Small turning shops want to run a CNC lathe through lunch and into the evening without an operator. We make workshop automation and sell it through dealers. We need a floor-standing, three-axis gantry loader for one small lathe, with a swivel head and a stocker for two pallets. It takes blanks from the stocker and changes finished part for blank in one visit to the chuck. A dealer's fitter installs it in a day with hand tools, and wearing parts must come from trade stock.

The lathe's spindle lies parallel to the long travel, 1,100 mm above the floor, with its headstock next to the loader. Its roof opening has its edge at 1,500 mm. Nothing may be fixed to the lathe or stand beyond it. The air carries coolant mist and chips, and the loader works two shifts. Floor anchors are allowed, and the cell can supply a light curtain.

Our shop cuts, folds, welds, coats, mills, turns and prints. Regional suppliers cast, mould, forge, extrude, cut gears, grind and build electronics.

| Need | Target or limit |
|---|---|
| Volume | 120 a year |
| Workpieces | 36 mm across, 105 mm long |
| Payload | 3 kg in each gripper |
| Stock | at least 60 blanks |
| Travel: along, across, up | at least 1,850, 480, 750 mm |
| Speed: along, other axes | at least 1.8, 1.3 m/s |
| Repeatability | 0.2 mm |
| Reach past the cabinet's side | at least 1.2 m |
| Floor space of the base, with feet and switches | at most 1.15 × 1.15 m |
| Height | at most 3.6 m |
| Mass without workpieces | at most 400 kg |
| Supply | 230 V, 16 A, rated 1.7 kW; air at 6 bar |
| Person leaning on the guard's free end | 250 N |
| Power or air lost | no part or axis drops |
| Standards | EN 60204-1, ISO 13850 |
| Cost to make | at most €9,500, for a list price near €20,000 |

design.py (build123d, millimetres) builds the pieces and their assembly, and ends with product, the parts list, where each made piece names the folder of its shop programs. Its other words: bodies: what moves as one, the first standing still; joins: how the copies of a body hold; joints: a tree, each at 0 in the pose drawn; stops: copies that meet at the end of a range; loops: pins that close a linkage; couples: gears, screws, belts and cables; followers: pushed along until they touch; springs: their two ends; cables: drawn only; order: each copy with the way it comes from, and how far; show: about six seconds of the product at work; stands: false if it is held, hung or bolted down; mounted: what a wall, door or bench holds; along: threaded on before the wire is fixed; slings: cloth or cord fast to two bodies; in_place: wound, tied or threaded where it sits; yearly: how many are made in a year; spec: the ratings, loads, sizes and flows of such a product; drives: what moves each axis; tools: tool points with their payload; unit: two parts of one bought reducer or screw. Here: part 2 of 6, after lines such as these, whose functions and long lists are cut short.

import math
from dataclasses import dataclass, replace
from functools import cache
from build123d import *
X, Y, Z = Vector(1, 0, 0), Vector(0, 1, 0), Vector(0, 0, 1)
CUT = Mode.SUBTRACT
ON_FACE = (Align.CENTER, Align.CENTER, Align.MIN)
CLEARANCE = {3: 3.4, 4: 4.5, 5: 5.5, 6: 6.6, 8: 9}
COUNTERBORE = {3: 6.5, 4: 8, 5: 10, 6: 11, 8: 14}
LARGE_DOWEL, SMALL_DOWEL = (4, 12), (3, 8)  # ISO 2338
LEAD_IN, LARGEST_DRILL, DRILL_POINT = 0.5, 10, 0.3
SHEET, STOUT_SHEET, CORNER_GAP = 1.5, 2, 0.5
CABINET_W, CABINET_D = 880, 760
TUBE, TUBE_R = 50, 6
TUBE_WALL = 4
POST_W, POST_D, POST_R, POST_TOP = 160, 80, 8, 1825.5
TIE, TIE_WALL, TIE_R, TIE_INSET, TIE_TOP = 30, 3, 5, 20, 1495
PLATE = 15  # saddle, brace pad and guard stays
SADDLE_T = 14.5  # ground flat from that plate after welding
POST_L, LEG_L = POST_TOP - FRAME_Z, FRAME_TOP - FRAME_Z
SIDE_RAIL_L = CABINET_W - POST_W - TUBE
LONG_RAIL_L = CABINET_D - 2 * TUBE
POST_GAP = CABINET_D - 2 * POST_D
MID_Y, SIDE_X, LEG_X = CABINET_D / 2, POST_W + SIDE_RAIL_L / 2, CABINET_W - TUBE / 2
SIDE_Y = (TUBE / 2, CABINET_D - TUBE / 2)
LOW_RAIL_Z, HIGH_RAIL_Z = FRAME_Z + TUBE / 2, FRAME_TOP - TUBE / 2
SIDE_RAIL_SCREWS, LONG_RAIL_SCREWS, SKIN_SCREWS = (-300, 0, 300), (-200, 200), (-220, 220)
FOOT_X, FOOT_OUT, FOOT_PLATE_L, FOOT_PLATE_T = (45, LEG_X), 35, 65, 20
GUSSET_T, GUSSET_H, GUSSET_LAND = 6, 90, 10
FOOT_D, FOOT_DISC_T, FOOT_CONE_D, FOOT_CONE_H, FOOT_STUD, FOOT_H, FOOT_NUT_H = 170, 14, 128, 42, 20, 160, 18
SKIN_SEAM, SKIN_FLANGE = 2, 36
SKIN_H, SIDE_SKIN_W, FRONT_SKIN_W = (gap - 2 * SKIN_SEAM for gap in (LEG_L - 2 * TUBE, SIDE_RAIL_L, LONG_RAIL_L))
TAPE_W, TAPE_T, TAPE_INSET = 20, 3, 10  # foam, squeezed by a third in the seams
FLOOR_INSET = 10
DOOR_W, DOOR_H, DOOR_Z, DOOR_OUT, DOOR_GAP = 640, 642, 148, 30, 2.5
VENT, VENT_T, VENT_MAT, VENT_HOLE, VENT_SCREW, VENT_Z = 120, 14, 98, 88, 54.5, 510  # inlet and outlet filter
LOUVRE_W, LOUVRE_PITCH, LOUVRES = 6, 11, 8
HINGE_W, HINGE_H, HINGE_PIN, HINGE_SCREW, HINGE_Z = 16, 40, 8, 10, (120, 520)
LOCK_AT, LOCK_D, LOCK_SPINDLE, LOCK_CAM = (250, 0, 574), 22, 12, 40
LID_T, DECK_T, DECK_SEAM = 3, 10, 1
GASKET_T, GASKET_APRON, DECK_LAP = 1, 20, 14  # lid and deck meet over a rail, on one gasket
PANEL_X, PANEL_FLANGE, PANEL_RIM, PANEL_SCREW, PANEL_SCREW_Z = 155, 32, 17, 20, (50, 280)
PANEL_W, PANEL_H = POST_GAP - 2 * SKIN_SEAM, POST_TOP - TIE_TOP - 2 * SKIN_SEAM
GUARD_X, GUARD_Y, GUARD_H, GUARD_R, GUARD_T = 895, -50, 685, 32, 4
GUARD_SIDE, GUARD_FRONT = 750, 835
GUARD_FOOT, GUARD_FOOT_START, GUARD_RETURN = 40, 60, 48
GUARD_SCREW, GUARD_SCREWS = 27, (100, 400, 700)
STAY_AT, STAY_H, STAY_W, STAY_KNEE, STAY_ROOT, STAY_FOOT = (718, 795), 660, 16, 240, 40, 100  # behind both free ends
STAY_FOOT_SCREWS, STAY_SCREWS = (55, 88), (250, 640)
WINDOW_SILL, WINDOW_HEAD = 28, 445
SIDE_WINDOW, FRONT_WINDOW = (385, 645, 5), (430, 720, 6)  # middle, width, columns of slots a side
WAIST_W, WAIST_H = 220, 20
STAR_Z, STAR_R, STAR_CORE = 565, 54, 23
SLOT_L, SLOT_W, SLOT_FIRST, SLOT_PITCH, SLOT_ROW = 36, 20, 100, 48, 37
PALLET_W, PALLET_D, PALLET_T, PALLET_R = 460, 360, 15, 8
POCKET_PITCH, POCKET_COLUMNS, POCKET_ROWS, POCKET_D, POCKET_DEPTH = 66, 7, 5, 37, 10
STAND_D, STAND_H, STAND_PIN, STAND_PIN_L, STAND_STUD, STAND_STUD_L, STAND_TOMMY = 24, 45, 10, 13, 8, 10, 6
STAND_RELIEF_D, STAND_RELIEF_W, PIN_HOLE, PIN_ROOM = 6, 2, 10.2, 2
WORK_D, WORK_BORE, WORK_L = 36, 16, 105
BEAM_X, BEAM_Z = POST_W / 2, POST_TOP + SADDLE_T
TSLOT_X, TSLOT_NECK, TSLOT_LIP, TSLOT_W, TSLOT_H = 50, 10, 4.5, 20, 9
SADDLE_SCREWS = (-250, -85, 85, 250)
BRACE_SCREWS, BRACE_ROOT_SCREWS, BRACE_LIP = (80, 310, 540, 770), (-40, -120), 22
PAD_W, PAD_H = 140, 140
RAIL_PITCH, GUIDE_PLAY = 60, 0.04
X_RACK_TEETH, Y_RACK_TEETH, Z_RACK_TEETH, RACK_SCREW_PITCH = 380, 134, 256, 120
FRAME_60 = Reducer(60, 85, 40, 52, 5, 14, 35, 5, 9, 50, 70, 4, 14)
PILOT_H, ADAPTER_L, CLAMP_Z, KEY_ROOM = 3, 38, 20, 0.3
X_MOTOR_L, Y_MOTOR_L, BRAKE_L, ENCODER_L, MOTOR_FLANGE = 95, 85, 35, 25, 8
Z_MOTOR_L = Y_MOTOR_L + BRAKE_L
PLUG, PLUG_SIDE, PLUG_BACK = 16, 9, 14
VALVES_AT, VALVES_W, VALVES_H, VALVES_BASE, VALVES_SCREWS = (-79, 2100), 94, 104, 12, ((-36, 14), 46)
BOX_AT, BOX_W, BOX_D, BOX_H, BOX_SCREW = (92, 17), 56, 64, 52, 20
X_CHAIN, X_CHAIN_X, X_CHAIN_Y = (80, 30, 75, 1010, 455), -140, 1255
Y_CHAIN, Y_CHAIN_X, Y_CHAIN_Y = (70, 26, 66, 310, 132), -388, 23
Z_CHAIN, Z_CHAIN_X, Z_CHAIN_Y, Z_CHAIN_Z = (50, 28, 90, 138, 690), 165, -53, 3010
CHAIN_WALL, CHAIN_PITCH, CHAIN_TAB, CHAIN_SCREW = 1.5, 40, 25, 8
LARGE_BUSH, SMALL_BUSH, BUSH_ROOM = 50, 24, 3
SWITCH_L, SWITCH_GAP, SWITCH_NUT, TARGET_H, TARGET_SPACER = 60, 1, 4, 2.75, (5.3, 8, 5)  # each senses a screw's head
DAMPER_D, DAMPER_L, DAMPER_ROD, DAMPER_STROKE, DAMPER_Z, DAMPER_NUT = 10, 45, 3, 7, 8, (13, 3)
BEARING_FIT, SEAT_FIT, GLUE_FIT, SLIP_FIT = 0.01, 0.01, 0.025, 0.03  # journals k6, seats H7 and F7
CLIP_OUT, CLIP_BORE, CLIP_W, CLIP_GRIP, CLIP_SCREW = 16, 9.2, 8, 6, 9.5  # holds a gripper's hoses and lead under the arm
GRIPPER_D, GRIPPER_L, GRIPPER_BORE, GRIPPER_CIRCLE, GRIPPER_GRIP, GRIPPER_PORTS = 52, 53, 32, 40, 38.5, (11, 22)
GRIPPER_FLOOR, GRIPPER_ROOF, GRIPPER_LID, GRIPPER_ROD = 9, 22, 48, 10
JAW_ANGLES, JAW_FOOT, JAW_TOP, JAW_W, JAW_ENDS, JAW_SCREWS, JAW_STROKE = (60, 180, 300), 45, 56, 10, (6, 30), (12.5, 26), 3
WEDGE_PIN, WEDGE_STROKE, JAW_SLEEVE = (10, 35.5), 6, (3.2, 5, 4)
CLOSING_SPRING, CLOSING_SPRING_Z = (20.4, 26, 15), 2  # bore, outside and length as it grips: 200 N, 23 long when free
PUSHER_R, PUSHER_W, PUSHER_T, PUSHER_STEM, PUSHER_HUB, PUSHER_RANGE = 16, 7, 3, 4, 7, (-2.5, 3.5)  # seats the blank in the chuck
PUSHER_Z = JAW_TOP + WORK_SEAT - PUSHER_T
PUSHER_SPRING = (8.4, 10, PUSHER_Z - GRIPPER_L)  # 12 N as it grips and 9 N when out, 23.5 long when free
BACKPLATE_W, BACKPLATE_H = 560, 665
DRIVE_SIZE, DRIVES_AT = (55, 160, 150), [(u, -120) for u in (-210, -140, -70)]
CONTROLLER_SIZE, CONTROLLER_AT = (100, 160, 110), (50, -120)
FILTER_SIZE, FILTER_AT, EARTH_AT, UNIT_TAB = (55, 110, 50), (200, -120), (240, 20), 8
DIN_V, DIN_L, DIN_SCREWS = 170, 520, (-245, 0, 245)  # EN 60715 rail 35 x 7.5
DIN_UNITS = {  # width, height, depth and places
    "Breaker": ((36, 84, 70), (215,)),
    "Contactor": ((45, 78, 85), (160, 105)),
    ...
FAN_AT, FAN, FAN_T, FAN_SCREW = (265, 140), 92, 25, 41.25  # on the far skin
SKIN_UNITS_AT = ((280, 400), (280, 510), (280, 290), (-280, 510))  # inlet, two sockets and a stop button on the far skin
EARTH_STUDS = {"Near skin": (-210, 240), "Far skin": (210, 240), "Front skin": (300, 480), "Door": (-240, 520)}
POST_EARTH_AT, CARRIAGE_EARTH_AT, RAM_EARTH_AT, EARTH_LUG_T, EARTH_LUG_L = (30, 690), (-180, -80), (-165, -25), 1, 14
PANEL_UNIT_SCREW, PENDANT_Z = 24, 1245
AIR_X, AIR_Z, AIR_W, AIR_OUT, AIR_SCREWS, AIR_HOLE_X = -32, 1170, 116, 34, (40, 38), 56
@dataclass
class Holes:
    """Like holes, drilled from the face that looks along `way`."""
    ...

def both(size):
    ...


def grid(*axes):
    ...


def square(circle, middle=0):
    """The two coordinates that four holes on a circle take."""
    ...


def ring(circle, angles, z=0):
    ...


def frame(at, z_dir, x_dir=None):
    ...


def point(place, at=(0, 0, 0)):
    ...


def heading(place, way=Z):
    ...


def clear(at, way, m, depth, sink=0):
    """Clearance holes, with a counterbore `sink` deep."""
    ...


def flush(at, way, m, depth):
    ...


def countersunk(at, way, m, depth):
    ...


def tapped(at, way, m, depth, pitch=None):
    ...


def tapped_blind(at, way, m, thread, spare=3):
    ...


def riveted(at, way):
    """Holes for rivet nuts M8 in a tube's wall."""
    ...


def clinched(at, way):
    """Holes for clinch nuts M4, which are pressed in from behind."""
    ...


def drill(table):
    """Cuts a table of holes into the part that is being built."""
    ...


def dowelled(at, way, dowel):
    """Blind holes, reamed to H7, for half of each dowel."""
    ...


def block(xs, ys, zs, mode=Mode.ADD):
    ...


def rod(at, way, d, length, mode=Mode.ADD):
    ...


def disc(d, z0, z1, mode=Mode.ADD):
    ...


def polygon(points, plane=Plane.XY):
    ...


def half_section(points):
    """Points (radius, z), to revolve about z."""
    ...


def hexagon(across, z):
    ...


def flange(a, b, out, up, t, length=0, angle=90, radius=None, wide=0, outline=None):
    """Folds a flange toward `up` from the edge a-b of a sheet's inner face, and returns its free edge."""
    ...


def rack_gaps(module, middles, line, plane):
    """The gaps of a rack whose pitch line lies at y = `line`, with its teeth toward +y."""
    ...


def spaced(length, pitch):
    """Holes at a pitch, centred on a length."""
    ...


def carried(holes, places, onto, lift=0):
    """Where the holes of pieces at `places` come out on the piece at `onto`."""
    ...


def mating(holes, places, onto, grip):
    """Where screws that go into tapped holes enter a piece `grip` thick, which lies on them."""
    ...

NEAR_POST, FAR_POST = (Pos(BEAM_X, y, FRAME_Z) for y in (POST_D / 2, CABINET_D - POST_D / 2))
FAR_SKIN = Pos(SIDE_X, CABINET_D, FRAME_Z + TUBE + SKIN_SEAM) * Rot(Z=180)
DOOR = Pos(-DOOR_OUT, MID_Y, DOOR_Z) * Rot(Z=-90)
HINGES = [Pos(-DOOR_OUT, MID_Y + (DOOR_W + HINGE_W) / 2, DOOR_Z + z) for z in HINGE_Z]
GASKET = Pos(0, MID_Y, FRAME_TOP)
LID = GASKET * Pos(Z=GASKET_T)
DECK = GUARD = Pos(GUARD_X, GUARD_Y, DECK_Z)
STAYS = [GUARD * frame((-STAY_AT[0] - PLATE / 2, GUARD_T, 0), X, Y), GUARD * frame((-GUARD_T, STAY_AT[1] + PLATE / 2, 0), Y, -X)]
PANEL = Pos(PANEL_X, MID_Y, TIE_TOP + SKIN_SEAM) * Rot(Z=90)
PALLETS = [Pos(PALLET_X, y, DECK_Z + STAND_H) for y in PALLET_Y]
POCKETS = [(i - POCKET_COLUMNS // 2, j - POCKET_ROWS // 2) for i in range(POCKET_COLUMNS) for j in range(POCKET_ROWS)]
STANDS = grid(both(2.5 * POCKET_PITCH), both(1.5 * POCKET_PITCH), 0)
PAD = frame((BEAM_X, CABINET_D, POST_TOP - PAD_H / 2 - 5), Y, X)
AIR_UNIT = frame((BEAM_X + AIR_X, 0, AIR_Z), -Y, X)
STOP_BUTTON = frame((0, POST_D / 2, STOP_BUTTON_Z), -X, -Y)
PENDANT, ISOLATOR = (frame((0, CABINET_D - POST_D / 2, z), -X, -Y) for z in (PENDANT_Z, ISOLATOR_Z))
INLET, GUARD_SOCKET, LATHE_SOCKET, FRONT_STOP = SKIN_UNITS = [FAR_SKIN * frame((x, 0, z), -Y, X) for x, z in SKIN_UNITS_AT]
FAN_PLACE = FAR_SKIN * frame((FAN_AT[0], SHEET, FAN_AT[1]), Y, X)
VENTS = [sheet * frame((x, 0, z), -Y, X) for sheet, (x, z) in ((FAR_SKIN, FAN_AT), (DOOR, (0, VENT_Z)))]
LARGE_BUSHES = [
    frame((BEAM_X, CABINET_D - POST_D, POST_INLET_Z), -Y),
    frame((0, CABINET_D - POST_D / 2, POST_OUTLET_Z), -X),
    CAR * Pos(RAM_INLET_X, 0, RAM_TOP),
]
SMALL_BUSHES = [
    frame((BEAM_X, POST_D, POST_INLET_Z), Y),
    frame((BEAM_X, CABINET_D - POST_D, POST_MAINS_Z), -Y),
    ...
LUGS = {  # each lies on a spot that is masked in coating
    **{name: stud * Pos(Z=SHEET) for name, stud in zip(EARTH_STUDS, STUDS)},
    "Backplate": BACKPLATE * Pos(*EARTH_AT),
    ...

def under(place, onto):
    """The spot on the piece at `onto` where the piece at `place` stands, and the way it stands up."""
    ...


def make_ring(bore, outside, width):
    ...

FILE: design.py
def rail_section(g, play=0.0, x=0.0):
    w, h, waist = g.rail_w / 2 + play, g.rail_h, 0.35 * g.rail_w + play
    half = [(w, 0), (w, 0.25 * h), (waist, 0.4 * h), (waist, 0.55 * h), (w, 0.7 * h), (w, h - 1), (w - 1, h + play)]
    return polygon(half + [(-y, z) for y, z in reversed(half)], Plane.YZ.offset(x))


def rail_holes(g, length):
    return Holes(grid(spaced(length, RAIL_PITCH), 0, g.rail_h), Z, CLEARANCE[g.screw], g.rail_h, sink_d=COUNTERBORE[g.screw] - 0.5, sink=g.rail_h - g.grip)


@cache
def make_rail(g, length):
    with BuildPart() as rail:
        extrude(rail_section(g), length, dir=X)
        drill({"screws": rail_holes(g, length)})
    return rail.part


def block_holes(g):
    return tapped(grid(both(g.along / 2), both(g.across / 2), g.height), Z, g.screw, g.screw + 2)


@cache
def make_guide_block(g):
    body, under_side = 0.33 * g.length, 4.5
    with BuildPart() as runner:
        block(both(body), both(g.width / 2), (under_side, g.height))
        block(both(g.length / 2), both(g.width / 2 - 0.5), (under_side, g.height - 1))  # end caps and wipers
        rod((-g.length / 2, 0, g.height - 6), -X, 6, 5)  # grease nipple
        extrude(rail_section(g, GUIDE_PLAY, -g.length), 2 * g.length, dir=X, mode=CUT)
        drill({"screws": block_holes(g)})
    return runner.part


def rack_holes(g, teeth):
    return flush(grid(spaced(teeth * g.pitch, RACK_SCREW_PITCH), g.hole, g.rack), Z, g.screw, g.rack)


@cache
def make_rack(g, teeth):
    with BuildPart() as rack:
        Box(teeth * g.pitch, g.rack, g.rack, align=Align.MIN)
        drill({"screws": rack_holes(g, teeth)})
        extrude(rack_gaps(g.module, [k * g.pitch for k in range(teeth + 1)], g.rack - g.module, Plane.XY), g.rack, dir=Z, mode=CUT)
    return rack.part


def reducer_holes(r):
    return {
        "face": tapped(grid(square(r.circle), square(r.circle), 0), Z, r.screw, 2 * r.screw),
        "motor": tapped(grid(square(r.motor_circle), square(r.motor_circle), -r.length), -Z, r.motor_screw, 12),
    }


def clamp_screw(r):
    return frame((4, r.motor_shaft / 2 + 4, CLAMP_Z - r.length), X)


@cache
def make_reducer_housing(r):
    back = ADAPTER_L - r.length
    with BuildPart() as housing:
        with BuildSketch(Plane.XY.offset(-r.length)):
            RectangleRounded(r.size, r.size, 0.12 * r.size)
        extrude(amount=ADAPTER_L)
        disc(r.size, back, 0)
        revolve(half_section([(0, 0), (r.pilot / 2 - 0.015, 0), (r.pilot / 2 - 0.015, PILOT_H - LEAD_IN), (r.pilot / 2 - LEAD_IN, PILOT_H), (0, PILOT_H)]), Axis.Z)
        disc(r.shaft + 5.1, -20, PILOT_H, CUT)  # output bearings
        disc(r.ring_gear, back, -20, CUT)
        disc(r.sun + 0.1, back - 6, back, CUT)  # input bearing
        disc(r.motor_pilot, -r.length, back - 6, CUT)
        rod(point(clamp_screw(r)), X, 9, r.size, CUT)  # way to the clamp screw
        drill(reducer_holes(r))
    return housing.part


@cache
def make_reducer_output(r):
    with BuildPart() as output:
        disc(r.shaft - 0.02, 0, r.reach)
        chamfer(output.edges().sort_by(Axis.Z)[-1], LEAD_IN)
        block((0, r.key_top), both(r.key / 2 - 0.01), (8, r.reach - 2))  # key to DIN 6885
        disc(r.shaft + 5, -21, PILOT_H + 1)
        disc(0.66 * r.size, -26, -20.1)  # planet carrier
        for planet in ring((r.ring_gear + r.sun) / 2, (0, 120, 240), -26):
            rod(planet, -Z, (r.ring_gear - r.sun) / 2 - 0.6, r.length - ADAPTER_L - 26.1)
    return output.part


def clamp_thread(r):
    return tapped([point(clamp_screw(r), (0, 0, -4.75))], X, 4, 14)


@cache
def make_reducer_input(r):
    top = ADAPTER_L - r.length - 6.1
    with BuildPart() as sun:
        disc(r.motor_shaft + 20, 12 - r.length, top)
        disc(r.motor_shaft, -r.length, top - 3, CUT)
        block(both(0.75), (0, r.size), (-r.length, top - 3), CUT)
        disc(r.sun, top, -26.1)
        rod(point(clamp_screw(r)), X, COUNTERBORE[4], r.size, CUT)
        drill({"way": clear([point(clamp_screw(r))], X, 4, 4), "thread": clamp_thread(r)})
    return sun.part


def motor_holes(r):
    return clear(grid(square(r.motor_circle), square(r.motor_circle), -MOTOR_FLANGE), -Z, r.motor_screw, MOTOR_FLANGE)


def power_plug(r, length):
    return Vector((r.size + PLUG) / 2, PLUG_SIDE, PLUG_BACK - length)


def encoder_plug(r, length):
    return Vector((r.size + PLUG) / 2, -PLUG_SIDE, -length - ENCODER_L / 2)


def plug(at):
    block((at.X - PLUG, at.X + PLUG / 2), (at.Y - PLUG / 2, at.Y + PLUG / 2), (at.Z - PLUG / 2, at.Z + PLUG / 2))


@cache
def make_motor_case(r, length):
    with BuildPart() as case:
        with BuildSketch():
            RectangleRounded(r.size, r.size, 0.12 * r.size)
        extrude(amount=-MOTOR_FLANGE)
        with BuildSketch():
            RegularPolygon(r.size / 2, 8, major_radius=False, rotation=22.5)
        extrude(amount=-length)
        disc(r.motor_pilot - SLIP_FIT, 0, PILOT_H)
        chamfer(case.edges().sort_by(Axis.Z)[-1], LEAD_IN)
        plug(power_plug(r, length))
        disc(r.size - 8, 10 - length, -16, CUT)
        disc(r.motor_shaft + 0.1, -length, PILOT_H, CUT)  # both bearings
        drill({"screws": motor_holes(r)})
    return case.part


@cache
def make_stator(r, length):
    with BuildPart() as stator:
        disc(r.size - 8, 20 - length, -26)
        disc(r.size - 14, 13 - length, -19)  # end windings
        disc(r.size / 2, -length, 0, CUT)
    return stator.part


@cache
def make_rotor(r, length, brake=0):
    with BuildPart() as rotor:
        disc(r.motor_shaft, -length - brake - 10, 28)
        chamfer(rotor.edges().sort_by(Axis.Z)[-1], LEAD_IN)
        disc(r.motor_shaft + 4, 10.1 - length - brake, -16.1)
        disc(r.size / 2 - 1, 20 - length, -26)  # magnets
        disc(r.size / 2, -length - brake - 10, -length - brake - 8)  # encoder disc
        if brake:
            disc(r.size - 18, 4 - length, 7 - length)  # friction disc
    return rotor.part


@cache
def make_brake():
    with BuildPart() as brake:
        disc(FRAME_60.size - 8, 10 - Z_MOTOR_L, 10 - Y_MOTOR_L)
        disc(FRAME_60.motor_shaft + 8, -Z_MOTOR_L, 0, CUT)
        disc(FRAME_60.size - 16, 3.8 - Y_MOTOR_L, 7.2 - Y_MOTOR_L, CUT)
    return brake.part


@cache
def make_encoder(r):
    with BuildPart() as encoder:
        with BuildSketch():
            RegularPolygon(r.size / 2, 8, major_radius=False, rotation=22.5)
        extrude(amount=-ENCODER_L)
        chamfer(encoder.edges().group_by(Axis.Z)[0], 3)
        plug(encoder_plug(r, 0))
        disc(r.size - 14, 5 - ENCODER_L, 0, CUT)
        block((r.size / 8, r.size / 2 - 2), both(6), (5 - ENCODER_L, -11))  # reading head
    return encoder.part


def chain_holes(chain, wall):
    """The screws of both end tabs; the first tab is the run's "outer", "inner" or "side" wall."""
    w, h, r, *runs = chain
    first, second = (run - CHAIN_TAB / 2 for run in runs)
    across, inside = both(w / 4), h / 2 - CHAIN_WALL
    at, way = {
        "outer": (grid(first, r + inside, across), -Y),
        "inner": (grid(first, r - inside, across), Y),
        "side": (grid(first, [r + v for v in both(h / 2 - CHAIN_SCREW)], CHAIN_WALL - w / 2), Z),
    }[wall]
    return {"first": clear(at, way, 4, CHAIN_WALL), "second": clear(grid(second, -r - inside, across), Y, 4, CHAIN_WALL)}


@cache
def make_chain(chain, wall):
    w, h, r, *runs = chain
    with BuildPart() as band:
        for inset, mode in ((0, Mode.ADD), (CHAIN_WALL, CUT)):
            with BuildSketch():
                Circle(r + h / 2 - inset)
                Circle(r - h / 2 + inset, mode=CUT)
                Rectangle(2 * r, 4 * r, align=(Align.MIN, Align.CENTER), mode=CUT)
                for y, run in zip((r, -r), runs):
                    with Locations((0, y)):
                        Rectangle(run, h - 2 * inset, align=(Align.MIN, Align.CENTER))
            extrude(amount=w / 2 - inset, both=True, mode=mode)
        with BuildSketch():  # gaps between the links
            joints = [Rot(Z=a) for a in range(90, 271, 30)]
            joints += [Pos(x, 0) * Rot(Z=a) for a, run in zip((90, -90), runs) for x in range(CHAIN_PITCH, run - CHAIN_TAB - 10, CHAIN_PITCH)]
            with Locations(*(j * Pos(r + CHAIN_WALL + 0.1, 0) for j in joints)):
                Rectangle(h, 1.5)
        extrude(amount=w, both=True, mode=CUT)
        for tab, run in zip(chain_holes(chain, wall).values(), runs):
            with Locations(Vector(run - CHAIN_TAB / 2, math.copysign(r, tab.at[0].Y), 0) + tab.way * CHAIN_WALL):
                Box(CHAIN_TAB, h, w, mode=CUT)
            across = h if tab.way == Z else w
            with Locations(frame((tab.at[0] + tab.at[1]) / 2 + X * CHAIN_TAB / 2, tab.way, X)), GridLocations(0, 8, 1, across // 8 - 1):
                Box(14, 2, 2 * CHAIN_WALL, mode=CUT)  # the leads are tied to this comb
        drill(chain_holes(chain, wall))
    return band.part


X_CHAIN_HOLES, Y_CHAIN_HOLES, Z_CHAIN_HOLES = chain_holes(X_CHAIN, "outer"), chain_holes(Y_CHAIN, "inner"), chain_holes(Z_CHAIN, "side")


@cache
def make_buffer(b):
    end, stud = 0.4 * b.d, b.stud / 2
    with BuildPart() as buffer:
        with BuildSketch(Plane.XZ):
            with BuildLine():
                Polyline((end, b.length), (0, b.length), (0, -b.stud_l), (stud, -b.stud_l), (stud, 0), (end, 0))
                ThreePointArc((end, 0), (b.d / 2, b.length / 2), (end, b.length))
            make_face()
        revolve(axis=Axis.Z)
    return buffer.part


def buffer_hole(b, at, way):
    return tapped_blind(grid(*at), way, b.stud, b.stud_l + 2)


@cache
def make_bush(hole):
    with BuildPart() as bush:
        disc(hole + 6, 0, 2)
        disc(hole, -7, 0)
        disc(0.88 * hole, -7, 2, CUT)
    return bush.part


@cache
def make_home_switch():
    with BuildPart() as switch:
        disc(8, 0, SWITCH_L)
        disc(5, SWITCH_L, SWITCH_L + 4)
    return switch.part


VALVES_HOLES = {"screws": clear(grid(VALVES_SCREWS[0], both(VALVES_SCREWS[1]), VALVES_BASE), Z, 4, VALVES_BASE)}
VALVE_ROWS, VALVES_INLET, VALVES_OUTLET = (-30, -10, 10, 30), Vector(-40, 0, 20), Vector(36, VALVES_H / 2, 17)


@cache
def make_valve_manifold():
    with BuildPart() as valves:
        Box(VALVES_W, VALVES_H, VALVES_BASE, align=ON_FACE)
        block((24, VALVES_W / 2), both(VALVES_H / 2), (0, 30))  # outlet block
        for y in VALVE_ROWS:
            block((-32, 22), (y - 9, y + 9), (0, 34))
            block((-32, -12), (y - 8, y + 8), (0, 38))  # coil
            rod((-5, y, 34), Z, 9, 4)  # hand override
        for y in VALVE_ROWS[1:]:
            block((2, 22), (y - 8, y + 8), (0, 38))  # second coil
        rod(VALVES_INLET, -Z, 13, 10)
        drill(VALVES_HOLES)
    return valves.part


AIR_HOLES = {"screws": clear(grid(both(AIR_SCREWS[0] / 2), AIR_SCREWS[1], 3), Z, 4, 3)}


@cache
def make_air_unit():
    with BuildPart() as unit:
        block(both(AIR_W / 2 - 10), (-22, AIR_SCREWS[1] + 12), (0, 3))  # wall bracket
        block(both(AIR_W / 2), both(22), (3, 2 * AIR_OUT - 8))
        chamfer(unit.edges().filter_by(Axis.X).group_by(Axis.Z)[-1], 6)
        for x, knob_d, knob, bowl in ((-40, 26, 24, 30), (0, 28, 58, 96), (40, 18, 26, 96)):  # dump valve, filter regulator, oiler
            rod((x, 22, AIR_OUT), Y, knob_d, knob)
            rod((x, -22, AIR_OUT), -Y, 35, bowl)
            fillet(unit.edges(Select.LAST).filter_by(GeomType.CIRCLE).sort_by(Axis.Y)[0], 10)
            rod((x, -22 - bowl, AIR_OUT), -Y, 12, 10 if x >= 0 else 56)  # drain or silencer
        rod((0, 0, 2 * AIR_OUT - 8), Z, 30, 16)  # gauge
        rod((-AIR_W / 2, 0, AIR_OUT), X, 11.4, 12, CUT)  # inlet G1/4
        drill(AIR_HOLES)
    return unit.part


@cache
def make_elbow(nozzle=0):
    with BuildPart() as elbow:
        disc(5, -4, 0)
        extrude(hexagon(8, 0), 2)
        disc(9, 2, 11)
        rod((0, 0, 6.5), X, 8, 12)
        rod((12, 0, 6.5), -X, 4, 6, CUT)
        if nozzle:
            disc(4, 11, 11 + nozzle)
        disc(2, 6.5, 11 + nozzle if nozzle else -4, CUT)
        rod((0, 0, 6.5), X, 2.5, 7, CUT)
    return elbow.part


GRIPPER_HOLES = {
    "screws": clear(ring(GRIPPER_CIRCLE, (0, 120, 240), GRIPPER_L), Z, 4, GRIPPER_L, GRIPPER_L - GRIPPER_GRIP),
    "dowels": dowelled(ring(GRIPPER_CIRCLE, (60, 180)), -Z, SMALL_DOWEL),
    "ports": tapped(grid(0, -GRIPPER_D / 2, GRIPPER_PORTS), -Y, 5, 6),
    "ways": Holes(grid(0, -GRIPPER_D / 2, (GRIPPER_FLOOR + 0.7, GRIPPER_ROOF)), -Y, 2, 14),
}


@cache
def make_gripper_body():
    wedge_room, slot = GRIPPER_ROOF + 4, (JAW_ENDS[0] - 0.2, GRIPPER_D)
    with BuildPart() as body:
        disc(GRIPPER_D, 0, GRIPPER_L)
        chamfer(body.edges().filter_by(GeomType.CIRCLE), 1)
        block(both(5), (-GRIPPER_D / 2, 0), (1, GRIPPER_PORTS[1] + 6))  # port face
        disc(CLOSING_SPRING[1] + 1, CLOSING_SPRING_Z, GRIPPER_FLOOR, CUT)
        disc(GRIPPER_BORE, GRIPPER_FLOOR, GRIPPER_ROOF, CUT)
        disc(GRIPPER_ROD + 0.1, GRIPPER_ROOF, wedge_room, CUT)
        disc(GRIPPER_ROD + 1, wedge_room, GRIPPER_LID, CUT)
        block(both(PUSHER_STEM / 2 + 0.03), both(PUSHER_STEM / 2 + 0.03), (GRIPPER_LID, GRIPPER_L), CUT)
        for a in JAW_ANGLES:
            with Locations(Rot(Z=a)):
                block((0, 19), (-1.55, 5.2), (wedge_room, JAW_FOOT + 1), CUT)
                block(slot, both(JAW_W / 2 + 2.03), (JAW_FOOT - 0.03, JAW_FOOT + 4.03), CUT)
                block(slot, both(JAW_W / 2 + 0.03), (JAW_FOOT, GRIPPER_L), CUT)
        drill(GRIPPER_HOLES)
    return body.part


@cache
def make_gripper_piston():
    x, z = WEDGE_PIN
    middle, top = Vector(x + JAW_STROKE / 2, z + WEDGE_STROKE / 2), z + WEDGE_STROKE + 3
    with BuildPart() as piston:
        disc(GRIPPER_BORE - 0.1, GRIPPER_FLOOR + WEDGE_STROKE, GRIPPER_ROOF)
        disc(GRIPPER_ROD, GRIPPER_ROOF, top)
        for a in JAW_ANGLES:  # a wedge for each jaw, with a slanted slot that is longer than the stroke
            with BuildSketch(Plane.XZ.rotated((0, 0, a))):
                with Locations((0, z - 3)):
                    Rectangle(17, WEDGE_STROKE + 6, align=Align.MIN)
                SlotCenterPoint(middle, middle + Vector(JAW_STROKE, WEDGE_STROKE) * 0.56, 3.1, mode=CUT)
            extrude(amount=1.5, both=True)
        disc(CLOSING_SPRING[1] + 1, 0, CLOSING_SPRING_Z + CLOSING_SPRING[2] + WEDGE_STROKE / 2, CUT)
        disc(PUSHER_HUB + 0.4, z, top, CUT)
    return piston.part


@cache
def make_pusher():
    collar = GRIPPER_LID - PUSHER_RANGE[1]
    with BuildPart() as pusher:
        with BuildSketch(Plane.XY.offset(PUSHER_Z)):
            Circle(PUSHER_SPRING[1] / 2 + 1)
            with PolarLocations(PUSHER_R / 2, 3):
                RectangleRounded(PUSHER_R, PUSHER_W, 2)
        extrude(amount=PUSHER_T)
        disc(PUSHER_HUB, GRIPPER_L - PUSHER_RANGE[0], PUSHER_Z)
        block(both(PUSHER_STEM / 2), both(PUSHER_STEM / 2), (collar, PUSHER_Z))
        disc(PUSHER_HUB, collar - 1.5, collar)
    return pusher.part


JAW_HOLES = {
    "sleeves": Holes(grid(JAW_SCREWS, 0, JAW_TOP), Z, JAW_SLEEVE[1], JAW_SLEEVE[2] / 2),
    "screws": tapped(grid(JAW_SCREWS, 0, JAW_TOP - JAW_SLEEVE[2] / 2), Z, 3, 6),
}


@cache
def make_jaw():
    x, z = WEDGE_PIN
    with BuildPart() as jaw:
        block(JAW_ENDS, both(JAW_W / 2), (JAW_FOOT, JAW_TOP))
        block(JAW_ENDS, both(JAW_W / 2 + 2), (JAW_FOOT, JAW_FOOT + 4))
        block((x - 4, x + 4), (1.7, JAW_W / 2), (z - 3, JAW_FOOT))
        rod((x, -1.5, z), Y, 3, 4)
        drill(JAW_HOLES)
    return jaw.part


@cache
def make_damper_body():
    with BuildPart() as body:
        disc(DAMPER_D, -DAMPER_L, 0)
        chamfer(body.edges().filter_by(GeomType.CIRCLE), 0.6)
        disc(DAMPER_ROD + 0.04, -3 * DAMPER_STROKE, 0, CUT)
        block(both(0.6), both(DAMPER_D), (-DAMPER_L, 1.2 - DAMPER_L), CUT)  # slot for setting it
    return body.part


@cache
def make_damper_rod():
    with BuildPart() as plunger:
        disc(DAMPER_ROD, -3 * DAMPER_STROKE, 0)
    return plunger.part


CLIP_HOLES = {"screw": clear(grid(CLIP_SCREW, 0, CLIP_GRIP), Z, 4, CLIP_GRIP)}


@cache
def make_hose_clip():
    with BuildPart() as clip:
        with BuildSketch(Plane.XZ):
            Rectangle(CLIP_SCREW + CLIP_W / 2, CLIP_GRIP, align=Align.MIN)
            Rectangle(CLIP_GRIP, CLIP_OUT, align=(Align.CENTER, Align.MIN))
            with Locations((0, CLIP_OUT)):
                Circle(CLIP_BORE / 2 + 1.2)
                Circle(CLIP_BORE / 2, mode=CUT)
        extrude(amount=CLIP_W / 2, both=True)
        drill(CLIP_HOLES)
    return clip.part


SENSOR_HOLES = {"screws": clear(grid(both(18), 0, 4), Z, 3, 4)}


@cache
def make_wrist_sensor():
    with BuildPart() as sensor:
        Box(44, 16, 4, align=ON_FACE)
        Box(28, 16, 11, align=ON_FACE)
        drill(SENSOR_HOLES)
    return sensor.part


BOX_HOLES = {"screws": tapped(grid(0, both(BOX_SCREW), 0), -Z, 4, 10)}


@cache
def make_junction_box():
    with BuildPart() as box:
        with BuildSketch():
            RectangleRounded(BOX_W, BOX_D, 6)
        extrude(amount=BOX_H)
        fillet(box.edges().group_by(Axis.Z)[-1], 3)
        drill(BOX_HOLES)
    return box.part


def unit_holes(size):
    return clear(grid(0, both(size[1] / 2 + UNIT_TAB), 3), Z, 4, 3)


@cache
def make_plate_unit(size, fins=0):
    """A drive, controller or filter, with a tab at each end and its sockets in front."""
    w, h, d = size
    with BuildPart() as unit:
        Box(w, h + 4 * UNIT_TAB, 3, align=ON_FACE)
        Box(w, h, d - 10, align=ON_FACE)
        with GridLocations(w / 2, h / 4, 2, 3):
            Box(w / 3, h / 6, d, align=ON_FACE)
        for k in range(fins):
            block((-w / 2, 12 - w / 2), both(h / 2), (10 + 10 * k, 16 + 10 * k), CUT)
        drill({"screws": unit_holes(size)})
    return unit.part


@cache
def make_earth_lug():
    with BuildPart() as lug:
        with BuildSketch():
            Circle(5)
            SlotCenterPoint((EARTH_LUG_L / 2, 0), (0, 0), 7)
            Circle(2.65, mode=CUT)
        extrude(amount=EARTH_LUG_T)
        rod((EARTH_LUG_L, 0, 0), Z, 7, 8)  # crimp barrel
    return lug.part


DIN_HOLES = {"screws": clear(grid(DIN_SCREWS, 0, 1), Z, 4, 1)}


@cache
def make_din_rail():
    half = [(13.5, 0), (13.5, 6.5), (17.5, 6.5), (17.5, 7.5), (12.5, 7.5), (12.5, 1)]
    with BuildPart() as rail:
        extrude(polygon(half + [(-y, z) for y, z in reversed(half)], Plane.YZ), DIN_L / 2, both=True)
        drill(DIN_HOLES)
    return rail.part


@cache
def make_din_unit(name):
    w, h, d = DIN_UNITS[name][0]
    with BuildPart() as unit:
        block(both(w / 2), both(h / 2), (7.5, d))
        block(both(w / 2 - 2), both(h / 6), (d, d + 6))
        for s in (-1, 1):  # sprung catches behind the rail's lips
            catch = [(17.6, 7.5), (17.6, 6.45), (16.9, 6.45), (17.8, 4.5), (19, 4.5), (19, 7.5)]
            extrude(polygon([(s * y, z) for y, z in catch], Plane.YZ), w / 2, both=True)
    return unit.part


PANEL_UNIT_HOLES = {"screws": tapped(grid(0, both(PANEL_UNIT_SCREW), 0), -Z, 4, 10)}
POST_UNIT_HOLES = {"screws": clear(grid(0, both(2 * PANEL_UNIT_SCREW), 3), Z, 4, 3)}


@cache
def make_panel_unit(width, depth, nose_d, nose, eared=False):
    """A switch or socket in its box; on a post it is held by two ears, on a skin from behind."""
    with BuildPart() as unit:
        with BuildSketch():
            RectangleRounded(width, 76, 6)
        extrude(amount=depth)
        disc(nose_d, depth, depth + nose)
        fillet(unit.edges().sort_by(Axis.Z)[-1], 2)
        if eared:
            Box(20, 4 * PANEL_UNIT_SCREW + 16, 3, align=ON_FACE)
        disc(SMALL_BUSH + 8, 0, BUSH_ROOM, CUT)  # cable entry
        drill(POST_UNIT_HOLES if eared else PANEL_UNIT_HOLES)
    return unit.part


FAN_HOLES = {"screws": clear(grid(both(FAN_SCREW), both(FAN_SCREW), FAN_T), Z, 4, FAN_T)}


@cache
def make_fan():
    with BuildPart() as fan:
        with BuildSketch():
            RectangleRounded(FAN, FAN, 5)
            Circle(FAN / 2 - 2, mode=CUT)
            Circle(FAN / 5)
            with PolarLocations(FAN / 4, 7):
                Rectangle(FAN / 2 - 2, 2)
        extrude(amount=FAN_T)
        drill(FAN_HOLES)
    return fan.part


VENT_HOLES = {"screws": tapped(grid(both(VENT_SCREW), both(VENT_SCREW), 0), -Z, 4, 10)}


@cache
def make_air_filter():
    with BuildPart() as vent:
        with BuildSketch():
            RectangleRounded(VENT, VENT, 5)
        extrude(amount=VENT_T)
        chamfer(vent.edges().group_by(Axis.Z)[-1], 2)
        Box(VENT_MAT, VENT_MAT, VENT_T - 3, align=ON_FACE, mode=CUT)
        with GridLocations(0, LOUVRE_PITCH, 1, LOUVRES):
            Box(VENT_HOLE, LOUVRE_W, VENT_T, align=ON_FACE, mode=CUT)
        drill(VENT_HOLES)
    return vent.part


HINGE_FOOT_HOLES = {"screws": clear(grid(DOOR_OUT - 6, 0, (-HINGE_H + 6, -HINGE_H + 20)), -X, 4, 6)}
HINGE_LEAF_HOLES = {"screws": tapped(grid(16, -HINGE_W / 2, (HINGE_SCREW, HINGE_H - HINGE_SCREW)), -Y, 5, 11)}


@cache
def make_hinge_foot():
    with BuildPart() as foot:
        block((DOOR_OUT - 6, DOOR_OUT), both(HINGE_W / 2 - DOOR_GAP), (-HINGE_H, 0))
        block((0, DOOR_OUT), both(HINGE_W / 2 - DOOR_GAP), (-10, 0))
        disc(HINGE_W - 2, -10, 0)
        disc(HINGE_PIN - 0.1, 0, HINGE_H / 2)
        chamfer(foot.edges().sort_by(Axis.Z)[-1], 1)
        drill(HINGE_FOOT_HOLES)
    return foot.part


@cache
def make_hinge_leaf():
    with BuildPart() as leaf:
        block((0, DOOR_OUT - 6), both(HINGE_W / 2), (0, HINGE_H))
        disc(HINGE_W, 0, HINGE_H)
        disc(HINGE_PIN, 0, HINGE_H / 2 + 2, CUT)
        drill(HINGE_LEAF_HOLES)
    return leaf.part


LOCK_REACH = DOOR_OUT + TUBE
LOCK_HOLES = {"screw": tapped(grid(0, 0, LOCK_REACH + 2), Z, 5, 12)}


@cache
def make_lock():
    with BuildPart() as lock:
        disc(LOCK_D + 6, -5, 0)
        disc(LOCK_D, 0, 18)
        disc(LOCK_SPINDLE + 4.1, -5, 5, CUT)
        disc(LOCK_SPINDLE + 0.1, 5, 18, CUT)
    return lock.part


@cache
def make_lock_spindle():
    with BuildPart() as spindle:
        disc(LOCK_SPINDLE + 4, -5, 5)
        disc(LOCK_SPINDLE, 5, LOCK_REACH)
        disc(LOCK_SPINDLE + 4, 18.05, 19)
        block(both(4), both(4), (LOCK_REACH, LOCK_REACH + 2))
        block(both(4), both(4), (-5, 3), CUT)  # for the square key
        drill(LOCK_HOLES)
    return spindle.part


@cache
def make_lock_cam():
    with BuildPart() as cam:
        with BuildSketch():
            SlotCenterPoint((LOCK_CAM / 2 - 4, 0), (0, 0), 18)
            Rectangle(8.1, 8.1, mode=CUT)
        extrude(amount=3)
    return cam.part


@cache
def make_workpiece():
    with BuildPart() as work:
        add(make_ring(WORK_BORE, WORK_D, WORK_L))
        chamfer(work.edges().filter_by(GeomType.CIRCLE), 1.5)
    return work.part


# ---------------------------------------------------------------- cabinet and stocker


def make_tube(w, h, wall, r, length, holes):
    """Box section along z, from z = 0."""
    with BuildPart() as tube:
        with BuildSketch():
            RectangleRounded(w, h, r)
            RectangleRounded(w - 2 * wall, h - 2 * wall, r - wall, mode=CUT)
        extrude(amount=length)
        drill(holes)
    return tube.part


PANEL_HOLES = {
    side: clear(grid(s * (PANEL_W / 2 - SHEET), PANEL_SCREW, PANEL_SCREW_Z), X * -s, 4, SHEET) for side, s in (("near", -1), ("far", 1))
}
NEAR_POST_HOLES = {
    "panel": tapped(carried(PANEL_HOLES["near"], [PANEL], NEAR_POST, -SKIN_SEAM), Y, 4, TUBE_WALL),
    "air unit": tapped(carried(AIR_HOLES["screws"], [AIR_UNIT], NEAR_POST), -Y, 4, TUBE_WALL),
    "stop button": tapped(carried(POST_UNIT_HOLES["screws"], [STOP_BUTTON], NEAR_POST), -X, 4, TUBE_WALL),
    "stop lead": Holes(*under(STOP_BUTTON, NEAR_POST), SMALL_BUSH, TUBE_WALL),
    "air hose": Holes(*under(SMALL_BUSHES[4], NEAR_POST), SMALL_BUSH, TUBE_WALL),
    "bush": Holes(*under(SMALL_BUSHES[0], NEAR_POST), SMALL_BUSH, TUBE_WALL),
}
FAR_POST_HOLES = {
    "panel": tapped(carried(PANEL_HOLES["far"], [PANEL], FAR_POST, -SKIN_SEAM), -Y, 4, TUBE_WALL),
    "hinges": tapped(carried(HINGE_FOOT_HOLES["screws"], HINGES, FAR_POST), -X, 4, TUBE_WALL),
    "isolator": tapped(carried(POST_UNIT_HOLES["screws"], [ISOLATOR], FAR_POST), -X, 4, TUBE_WALL),
    "isolator leads": Holes(*under(ISOLATOR, FAR_POST), SMALL_BUSH, TUBE_WALL),
    "mains": Holes(*under(SMALL_BUSHES[1], FAR_POST), SMALL_BUSH, TUBE_WALL),
    "pendant socket": tapped(carried(POST_UNIT_HOLES["screws"], [PENDANT], FAR_POST), -X, 4, TUBE_WALL),
    "pendant lead": Holes(*under(PENDANT, FAR_POST), SMALL_BUSH, TUBE_WALL),
    "earth": tapped(*under(LUGS["Far post"], FAR_POST), 4, TUBE_WALL),
    "cables in": Holes(*under(LARGE_BUSHES[0], FAR_POST), LARGE_BUSH, TUBE_WALL),
    "cables out": Holes(*under(LARGE_BUSHES[1], FAR_POST), LARGE_BUSH, TUBE_WALL),
}


def make_near_post():
    return make_tube(POST_W, POST_D, TUBE_WALL, POST_R, POST_L, NEAR_POST_HOLES)


def make_far_post():
    return make_tube(POST_W, POST_D, TUBE_WALL, POST_R, POST_L, FAR_POST_HOLES)


def frame_rail_holes(length, plate_screws, skin_screws):
    """One face takes deck, lid, floor or backplate, the opposite one a skin."""
    return {
        "plate": riveted(grid(0, TUBE / 2, [length / 2 + v for v in plate_screws]), Y),
        "skin": tapped(grid(0, -TUBE / 2, [length / 2 + v for v in skin_screws]), -Y, 4, TUBE_WALL),
    }


SIDE_RAIL_HOLES = frame_rail_holes(SIDE_RAIL_L, SIDE_RAIL_SCREWS, SKIN_SCREWS)
LONG_RAIL_HOLES = frame_rail_holes(LONG_RAIL_L, LONG_RAIL_SCREWS, SKIN_SCREWS)
REAR_RAIL_HOLES = {"plate": frame_rail_holes(POST_GAP, LONG_RAIL_SCREWS, ())["plate"]}


@cache
def make_leg():
    return make_tube(TUBE, TUBE, TUBE_WALL, TUBE_R, LEG_L, {})


@cache
def make_side_rail():
    return make_tube(TUBE, TUBE, TUBE_WALL, TUBE_R, SIDE_RAIL_L, SIDE_RAIL_HOLES)


@cache
def make_long_rail():
    return make_tube(TUBE, TUBE, TUBE_WALL, TUBE_R, LONG_RAIL_L, LONG_RAIL_HOLES)


@cache
def make_rear_rail():
    return make_tube(TUBE, TUBE, TUBE_WALL, TUBE_R, POST_GAP, REAR_RAIL_HOLES)


@cache
def make_post_tie():
    return make_tube(TIE, TIE, TIE_WALL, TIE_R, POST_GAP, {})


SADDLE_HOLES = {"beam": clear(grid(both(TSLOT_X), SADDLE_SCREWS, 0), -Z, 8, PLATE)}


def make_saddle(thickness=SADDLE_T):
    with BuildPart() as saddle:
        with BuildSketch():
            RectangleRounded(POST_W, CABINET_D, POST_R)
        extrude(amount=thickness)
        drill(SADDLE_HOLES)
    return saddle.part


PAD_HOLES = {"braces": tapped([point(PAD.inverse(), p + Vector(BEAM_X, CABINET_D, BEAM_Z)) for p in grid(both(TSLOT_X), PLATE, BRACE_ROOT_SCREWS)], Z, 8, PLATE)}


def make_brace_pad():
    with BuildPart() as pad:
        with BuildSketch():
            RectangleRounded(PAD_W, PAD_H, POST_R)
        extrude(amount=PLATE)
        drill(PAD_HOLES)
    return pad.part


FOOT_PLATE_HOLES = {"stud": tapped(grid(FOOT_OUT, 0, FOOT_PLATE_T), Z, FOOT_STUD, FOOT_PLATE_T)}


@cache
def make_foot_plate():
    with BuildPart() as plate:
        with BuildSketch():
            Rectangle(FOOT_PLATE_L, TUBE, align=(Align.MIN, Align.CENTER))
            fillet(vertices().group_by(Axis.X)[-1], 4)
        extrude(amount=FOOT_PLATE_T)
        drill(FOOT_PLATE_HOLES)
    return plate.part


@cache
def make_gusset():
    toe = FOOT_PLATE_L - 5
    with BuildPart() as gusset:
        with BuildSketch():
            Polygon((0, 0), (toe, 0), (toe, GUSSET_LAND), (GUSSET_LAND, GUSSET_H), (0, GUSSET_H), align=None)
        extrude(amount=GUSSET_T / 2, both=True)
    return gusset.part


def tray(width, height, ends, sides):
    """A panel that faces -y, with all four edges folded back."""
    x, low, high = width / 2 - 2 * SHEET, 2 * SHEET, height - 2 * SHEET
    block(both(x), (0, SHEET), (low, high))
    for s, z in ((-1, low), (1, high)):
        flange((-x, SHEET, z), (x, SHEET, z), Z * s, Y, SHEET, ends - 2 * SHEET)
        flange((s * x, SHEET, low), (s * x, SHEET, high), X * s, Y, SHEET, sides - 2 * SHEET)


def vent_holes(vent, sheet):
    return {
        "air": Holes(*under(vent, sheet), VENT_HOLE, SHEET),
        "filter": clear(mating(VENT_HOLES["screws"], [vent], sheet, SHEET), Y, 4, SHEET),
    }


SKIN_HOLES = {
    "bottom": clear(grid(SKIN_SCREWS, TUBE / 2, SHEET), Z, 4, SHEET),
    "top": clear(grid(SKIN_SCREWS, TUBE / 2, SKIN_H - SHEET), -Z, 4, SHEET),
}

STUD_HOLES = {name: {"earth stud": Holes(grid(x, 0, z), -Y, 4, SHEET)} for name, (x, z) in EARTH_STUDS.items()}
FAR_SKIN_HOLES = {
    **SKIN_HOLES,
    **STUD_HOLES["Far skin"],
    **vent_holes(VENTS[0], FAR_SKIN),
    "units": clear(mating(PANEL_UNIT_HOLES["screws"], SKIN_UNITS, FAR_SKIN, SHEET), Y, 4, SHEET),
    "leads": Holes([Vector(x, 0, z) for x, z in SKIN_UNITS_AT], -Y, SMALL_BUSH, SHEET),
    "fan": clear(carried(FAN_HOLES["screws"], [FAN_PLACE], FAR_SKIN, -SHEET), -Y, 4, SHEET),
}


def make_near_skin():
    with BuildPart() as skin:
        tray(SIDE_SKIN_W, SKIN_H, SKIN_FLANGE, SKIN_FLANGE)
        drill(SKIN_HOLES | STUD_HOLES["Near skin"])
    return skin.part


def make_front_skin():
    with BuildPart() as skin:
        tray(FRONT_SKIN_W, SKIN_H, SKIN_FLANGE, SKIN_FLANGE)
        drill(SKIN_HOLES | STUD_HOLES["Front skin"])
    return skin.part


def make_far_skin():
    with BuildPart() as skin:
        tray(SIDE_SKIN_W, SKIN_H, SKIN_FLANGE, SKIN_FLANGE)
        drill(FAR_SKIN_HOLES)
    return skin.part


@cache
def make_skin_seal(width):
    """Foam tape, stuck round a skin's flanges."""
    with BuildPart() as seal:
        for out, mode in ((TAPE_T, Mode.ADD), (0, CUT)):
            block(both(width / 2 + out), (TAPE_INSET, TAPE_INSET + TAPE_W), (-out, SKIN_H + out), mode)
        drill({name: replace(h, depth=SHEET + TAPE_T) for name, h in SKIN_HOLES.items()})
    return seal.part


DOOR_HOLES = {
    **STUD_HOLES["Door"],
    **vent_holes(VENTS[1], DOOR),
    "hinges": clear(mating(HINGE_LEAF_HOLES["screws"], HINGES, DOOR, SHEET), X, 5, SHEET),
    "lock": Holes([Vector(LOCK_AT)], -Y, LOCK_D + 0.5, SHEET),
}


def make_door():
    with BuildPart() as door:
        tray(DOOR_W, DOOR_H, DOOR_OUT - DOOR_GAP, DOOR_OUT - DOOR_GAP)
        drill(DOOR_HOLES)
    return door.part


SIDE_RAIL_SPOTS = grid([SIDE_X + x for x in SIDE_RAIL_SCREWS], SIDE_Y, 0)
FRONT_RAIL_SPOTS, REAR_RAIL_SPOTS = (grid(x, [MID_Y + y for y in LONG_RAIL_SCREWS], 0) for x in (LEG_X, TUBE / 2))
FLOOR_HOLES = {"frame": clear([p - Vector(CABINET_W / 2, MID_Y) for p in SIDE_RAIL_SPOTS + FRONT_RAIL_SPOTS + REAR_RAIL_SPOTS], -Z, 8, SHEET)}


def make_cabinet_floor():
    with BuildPart() as floor:
        with BuildSketch():
            RectangleRounded(CABINET_W - 2 * FLOOR_INSET, CABINET_D - 2 * FLOOR_INSET, 5)
        extrude(amount=SHEET)
        drill(FLOOR_HOLES)
    return floor.part


LID_HOLES = {"frame": clear(grid((TUBE / 2, POST_W - TUBE / 2), LONG_RAIL_SCREWS, LID_T), Z, 8, LID_T)}


def make_rear_lid():
    with BuildPart() as lid:
        with BuildSketch():
            RectangleRounded(POST_W - DECK_LAP - DECK_SEAM, POST_GAP - 2 * DECK_SEAM, 2, align=(Align.MIN, Align.CENTER))
        extrude(amount=LID_T)
        drill(LID_HOLES)
    return lid.part


GASKET_HOLES = {
    "lid": clear(carried(LID_HOLES["frame"], [LID], GASKET), Z, 8, GASKET_T),
    "deck": clear([p - Y * MID_Y for p in SIDE_RAIL_SPOTS + FRONT_RAIL_SPOTS], -Z, 8, GASKET_T),
}


def make_roof_gasket():
    """It runs unbroken under the lid and its seam with the deck, and lies tight against both posts."""
    half = [(0, POST_GAP / 2), (POST_W, POST_GAP / 2), (POST_W, MID_Y), (CABINET_W, MID_Y)]
    with BuildPart() as gasket:
        with BuildSketch() as plan:
            Polygon(*((x, -y) for x, y in half), *reversed(half), align=None)
            fillet(plan.vertices().sort_by_distance((POST_W, 0, 0))[:2], POST_R)
            with Locations((POST_W + GASKET_APRON, 0)):
                RectangleRounded(SIDE_RAIL_L - GASKET_APRON, LONG_RAIL_L, TUBE_R, align=(Align.MIN, Align.CENTER), mode=CUT)
        extrude(amount=GASKET_T)
        drill(GASKET_HOLES)
    return gasket.part


PLATE_UNITS = [(DRIVE_SIZE, spot) for spot in DRIVES_AT] + [(CONTROLLER_SIZE, CONTROLLER_AT), (FILTER_SIZE, FILTER_AT)]
BACKPLATE_HOLES = {
    "frame": clear(grid(LONG_RAIL_SCREWS, both((HIGH_RAIL_Z - LOW_RAIL_Z) / 2), 0), Z, 8, STOUT_SHEET),
    "units": clinched([p for size, spot in PLATE_UNITS for p in carried(unit_holes(size), [Pos(*spot)], Pos())], Z),
    "rail": clinched(grid(DIN_SCREWS, DIN_V, 0), Z),
    "earth": clinched(grid(*EARTH_AT, 0), Z),
}


def make_backplate():
    with BuildPart() as plate:
        with BuildSketch():
            RectangleRounded(BACKPLATE_W, BACKPLATE_H, 5)
        extrude(amount=-STOUT_SHEET)
        drill(BACKPLATE_HOLES)
    return plate.part


STAY_HOLES = {
    "deck": clear(grid(STAY_FOOT_SCREWS, WINDOW_SILL, 0), Y, 6, WINDOW_SILL),
    "guard": tapped_blind(grid(0, STAY_SCREWS, 0), -X, 5, 8),
}


@cache
def make_guard_stay():
    with BuildPart() as stay:
        with BuildSketch() as outline:
            Polygon(
                (0, 0), (STAY_FOOT, 0), (STAY_FOOT, WINDOW_SILL), (STAY_ROOT, WINDOW_SILL),
                (STAY_W, STAY_KNEE), (STAY_W, STAY_H), (0, STAY_H), align=None,
            )
            fillet(outline.vertices().filter_by_position(Axis.Y, 1, STAY_H), 5)
        extrude(amount=PLATE / 2, both=True)
        drill(STAY_HOLES)
    return stay.part


GUARD_HOLES = {
    "deck": clear(grid([-v for v in GUARD_SCREWS], GUARD_SCREW, GUARD_T) + grid(-GUARD_SCREW, GUARD_SCREWS, GUARD_T), Z, 6, GUARD_T),
    **{
        name: clear(mating(STAY_HOLES["guard"], [stay], GUARD, GUARD_T), heading(stay, -X), 5, GUARD_T)
        for name, stay in zip(("side stay", "front stay"), STAYS)
    },
}
DECK_HOLES = {
    "frame": countersunk([p - Vector(GUARD_X, GUARD_Y) for p in SIDE_RAIL_SPOTS + FRONT_RAIL_SPOTS], Z, 8, DECK_T),
    "guard": tapped(carried(GUARD_HOLES["deck"], [GUARD], DECK), Z, 6, DECK_T),
    "stays": tapped(carried(STAY_HOLES["deck"], STAYS, DECK), Z, 6, DECK_T),
    "pallet posts": tapped([point(DECK.inverse() * pallet, p - Z * STAND_H) for pallet in PALLETS for p in STANDS], Z, STAND_STUD, DECK_T),
}


def make_deck():
    post_x, post_y, far = POST_W + DECK_SEAM - GUARD_X, -DECK_SEAM - GUARD_Y, CABINET_D - GUARD_Y
    lap_x, (lap_near, lap_far) = POST_W - DECK_LAP - GUARD_X, (MID_Y - GUARD_Y + v for v in both(POST_GAP / 2 - DECK_SEAM))
    with BuildPart() as deck:
        with BuildSketch() as plan:
            Polygon(
                (0, 0), (0, far), (post_x, far), (post_x, lap_far), (lap_x, lap_far), (lap_x, lap_near), (post_x, lap_near),
                (post_x, post_y), (-GUARD_SIDE, post_y), (-GUARD_SIDE, 0), align=None,
            )
            corner, *others = plan.vertices().sort_by_distance((0, 0, 0))
            fillet(others, 5)
            fillet(plan.vertices().sort_by_distance(corner)[0], GUARD_R + GUARD_T)
        extrude(amount=-DECK_T)
        drill(DECK_HOLES)
    return deck.part


def guard_pattern(plane, columns, width):
    """Window, waist, star and slots of one side of the guard, about the window's middle."""
    with BuildSketch(plane) as pattern:
        with Locations((0, (WINDOW_SILL + WINDOW_HEAD) / 2)):
            RectangleRounded(width, WINDOW_HEAD - WINDOW_SILL, 4)
        for z, rise in ((WINDOW_HEAD, WAIST_H), (GUARD_H, -WAIST_H)):
            with BuildLine():
                ThreePointArc((-WAIST_W / 2, z), (0, z + rise), (WAIST_W / 2, z))
                Line((-WAIST_W / 2, z), (WAIST_W / 2, z))
            make_face()
        points = [Vector(0, STAR_CORE if k % 2 else STAR_R).rotate(Axis.Z, 36 * k) for k in range(10)]
        Polygon(*((p.X, p.Y + STAR_Z) for p in points), align=None)
        for k in range(columns):
            with Locations(*grid(both(SLOT_FIRST + k * SLOT_PITCH), STAR_Z, 0)), GridLocations(0, SLOT_ROW, 1, 5 if k else 3):
                SlotOverall(SLOT_L, SLOT_W)
    return pattern.sketch


def make_guard():
    t, corner, side_end = GUARD_T, GUARD_R + GUARD_T, 2 * GUARD_T - GUARD_SIDE
    with BuildPart() as guard:
        block((side_end, -corner), (0, t), (2 * t, GUARD_H))
        flange((-corner, t, 2 * t), (-corner, t, GUARD_H), X, Y, t, GUARD_FRONT - corner, radius=GUARD_R)
        fillet(guard.edges().filter_by(Axis.X).group_by(Axis.Y)[-1], 2 * t)
        flange((side_end, t, 2 * t), (side_end, t, GUARD_H), -X, Y, t, GUARD_RETURN - 2 * t)
        flange((2 - STAY_AT[0], t, 2 * t), (-GUARD_FOOT_START, t, 2 * t), -Z, Y, t, GUARD_FOOT - 2 * t)
        flange((-t, GUARD_FOOT_START, 2 * t), (-t, STAY_AT[1] - 2, 2 * t), -Z, -X, t, GUARD_FOOT - 2 * t)
        for (middle, width, columns), along, out in ((SIDE_WINDOW, -X, -Y), (FRONT_WINDOW, Y, X)):
            extrude(guard_pattern(Plane(along * middle, Z.cross(out), out), columns, width), t, dir=-out, mode=CUT)
        drill(GUARD_HOLES)
    return guard.part


def make_post_panel():
    with BuildPart() as panel:
        tray(PANEL_W, PANEL_H, PANEL_RIM, PANEL_FLANGE)
        drill(PANEL_HOLES)
    return panel.part


@cache
def make_panel_tape():
    with BuildPart() as tape:
        block(both(TAPE_T / 2), (TAPE_INSET, TAPE_INSET + TAPE_W), (TAPE_INSET, PANEL_H - TAPE_INSET))
        drill({"screws": clear(grid(TAPE_T / 2, PANEL_SCREW, PANEL_SCREW_Z), X, 4, TAPE_T)})
    return tape.part


PALLET_HOLES = {
    "pockets": Holes([Vector(i * POCKET_PITCH, j * POCKET_PITCH, PALLET_T) for i, j in POCKETS], Z, POCKET_D, POCKET_DEPTH, blind=True, cone=POCKET_D + 3),
    "locating pin": Holes(STANDS[:1], -Z, PIN_HOLE, PALLET_T, cone=STAND_PIN + 2),
    "free pins": Holes(STANDS[1::2], -Z, STAND_PIN + PIN_ROOM, PALLET_T),
}


@cache
def make_pallet():
    with BuildPart() as pallet:
        with BuildSketch():
            RectangleRounded(PALLET_W, PALLET_D, PALLET_R)
            with Locations(STANDS[2]):  # the second pin only keeps it from turning
                SlotCenterToCenter(PIN_ROOM, PIN_HOLE, mode=CUT)
        extrude(amount=PALLET_T)
        drill(PALLET_HOLES)
    return pallet.part


STAND_HOLES = {"tommy bar": Holes(grid(STAND_D / 2, 0, STAND_H / 2), X, STAND_TOMMY, STAND_D)}
STAND_TOP = [
    (STAND_PIN / 2 - 1.5, STAND_H + STAND_PIN_L), (STAND_PIN / 2, STAND_H + STAND_PIN_L - 4), (STAND_PIN / 2, STAND_H),
    (STAND_D / 2 - LEAD_IN, STAND_H), (STAND_D / 2, STAND_H - LEAD_IN),
]
STAND_BOTTOM = [
    (STAND_STUD / 2 - 1, -STAND_STUD_L), (STAND_STUD / 2, 1 - STAND_STUD_L), (STAND_STUD / 2, 0),
    (STAND_D / 2 - LEAD_IN, 0), (STAND_D / 2, LEAD_IN),
]


def turned(bottom, top):
    """The half section of a shaft, from the outlines of its two ends."""
    return half_section([(0, bottom[0][1]), *bottom, *reversed(top), (0, top[0][1])])
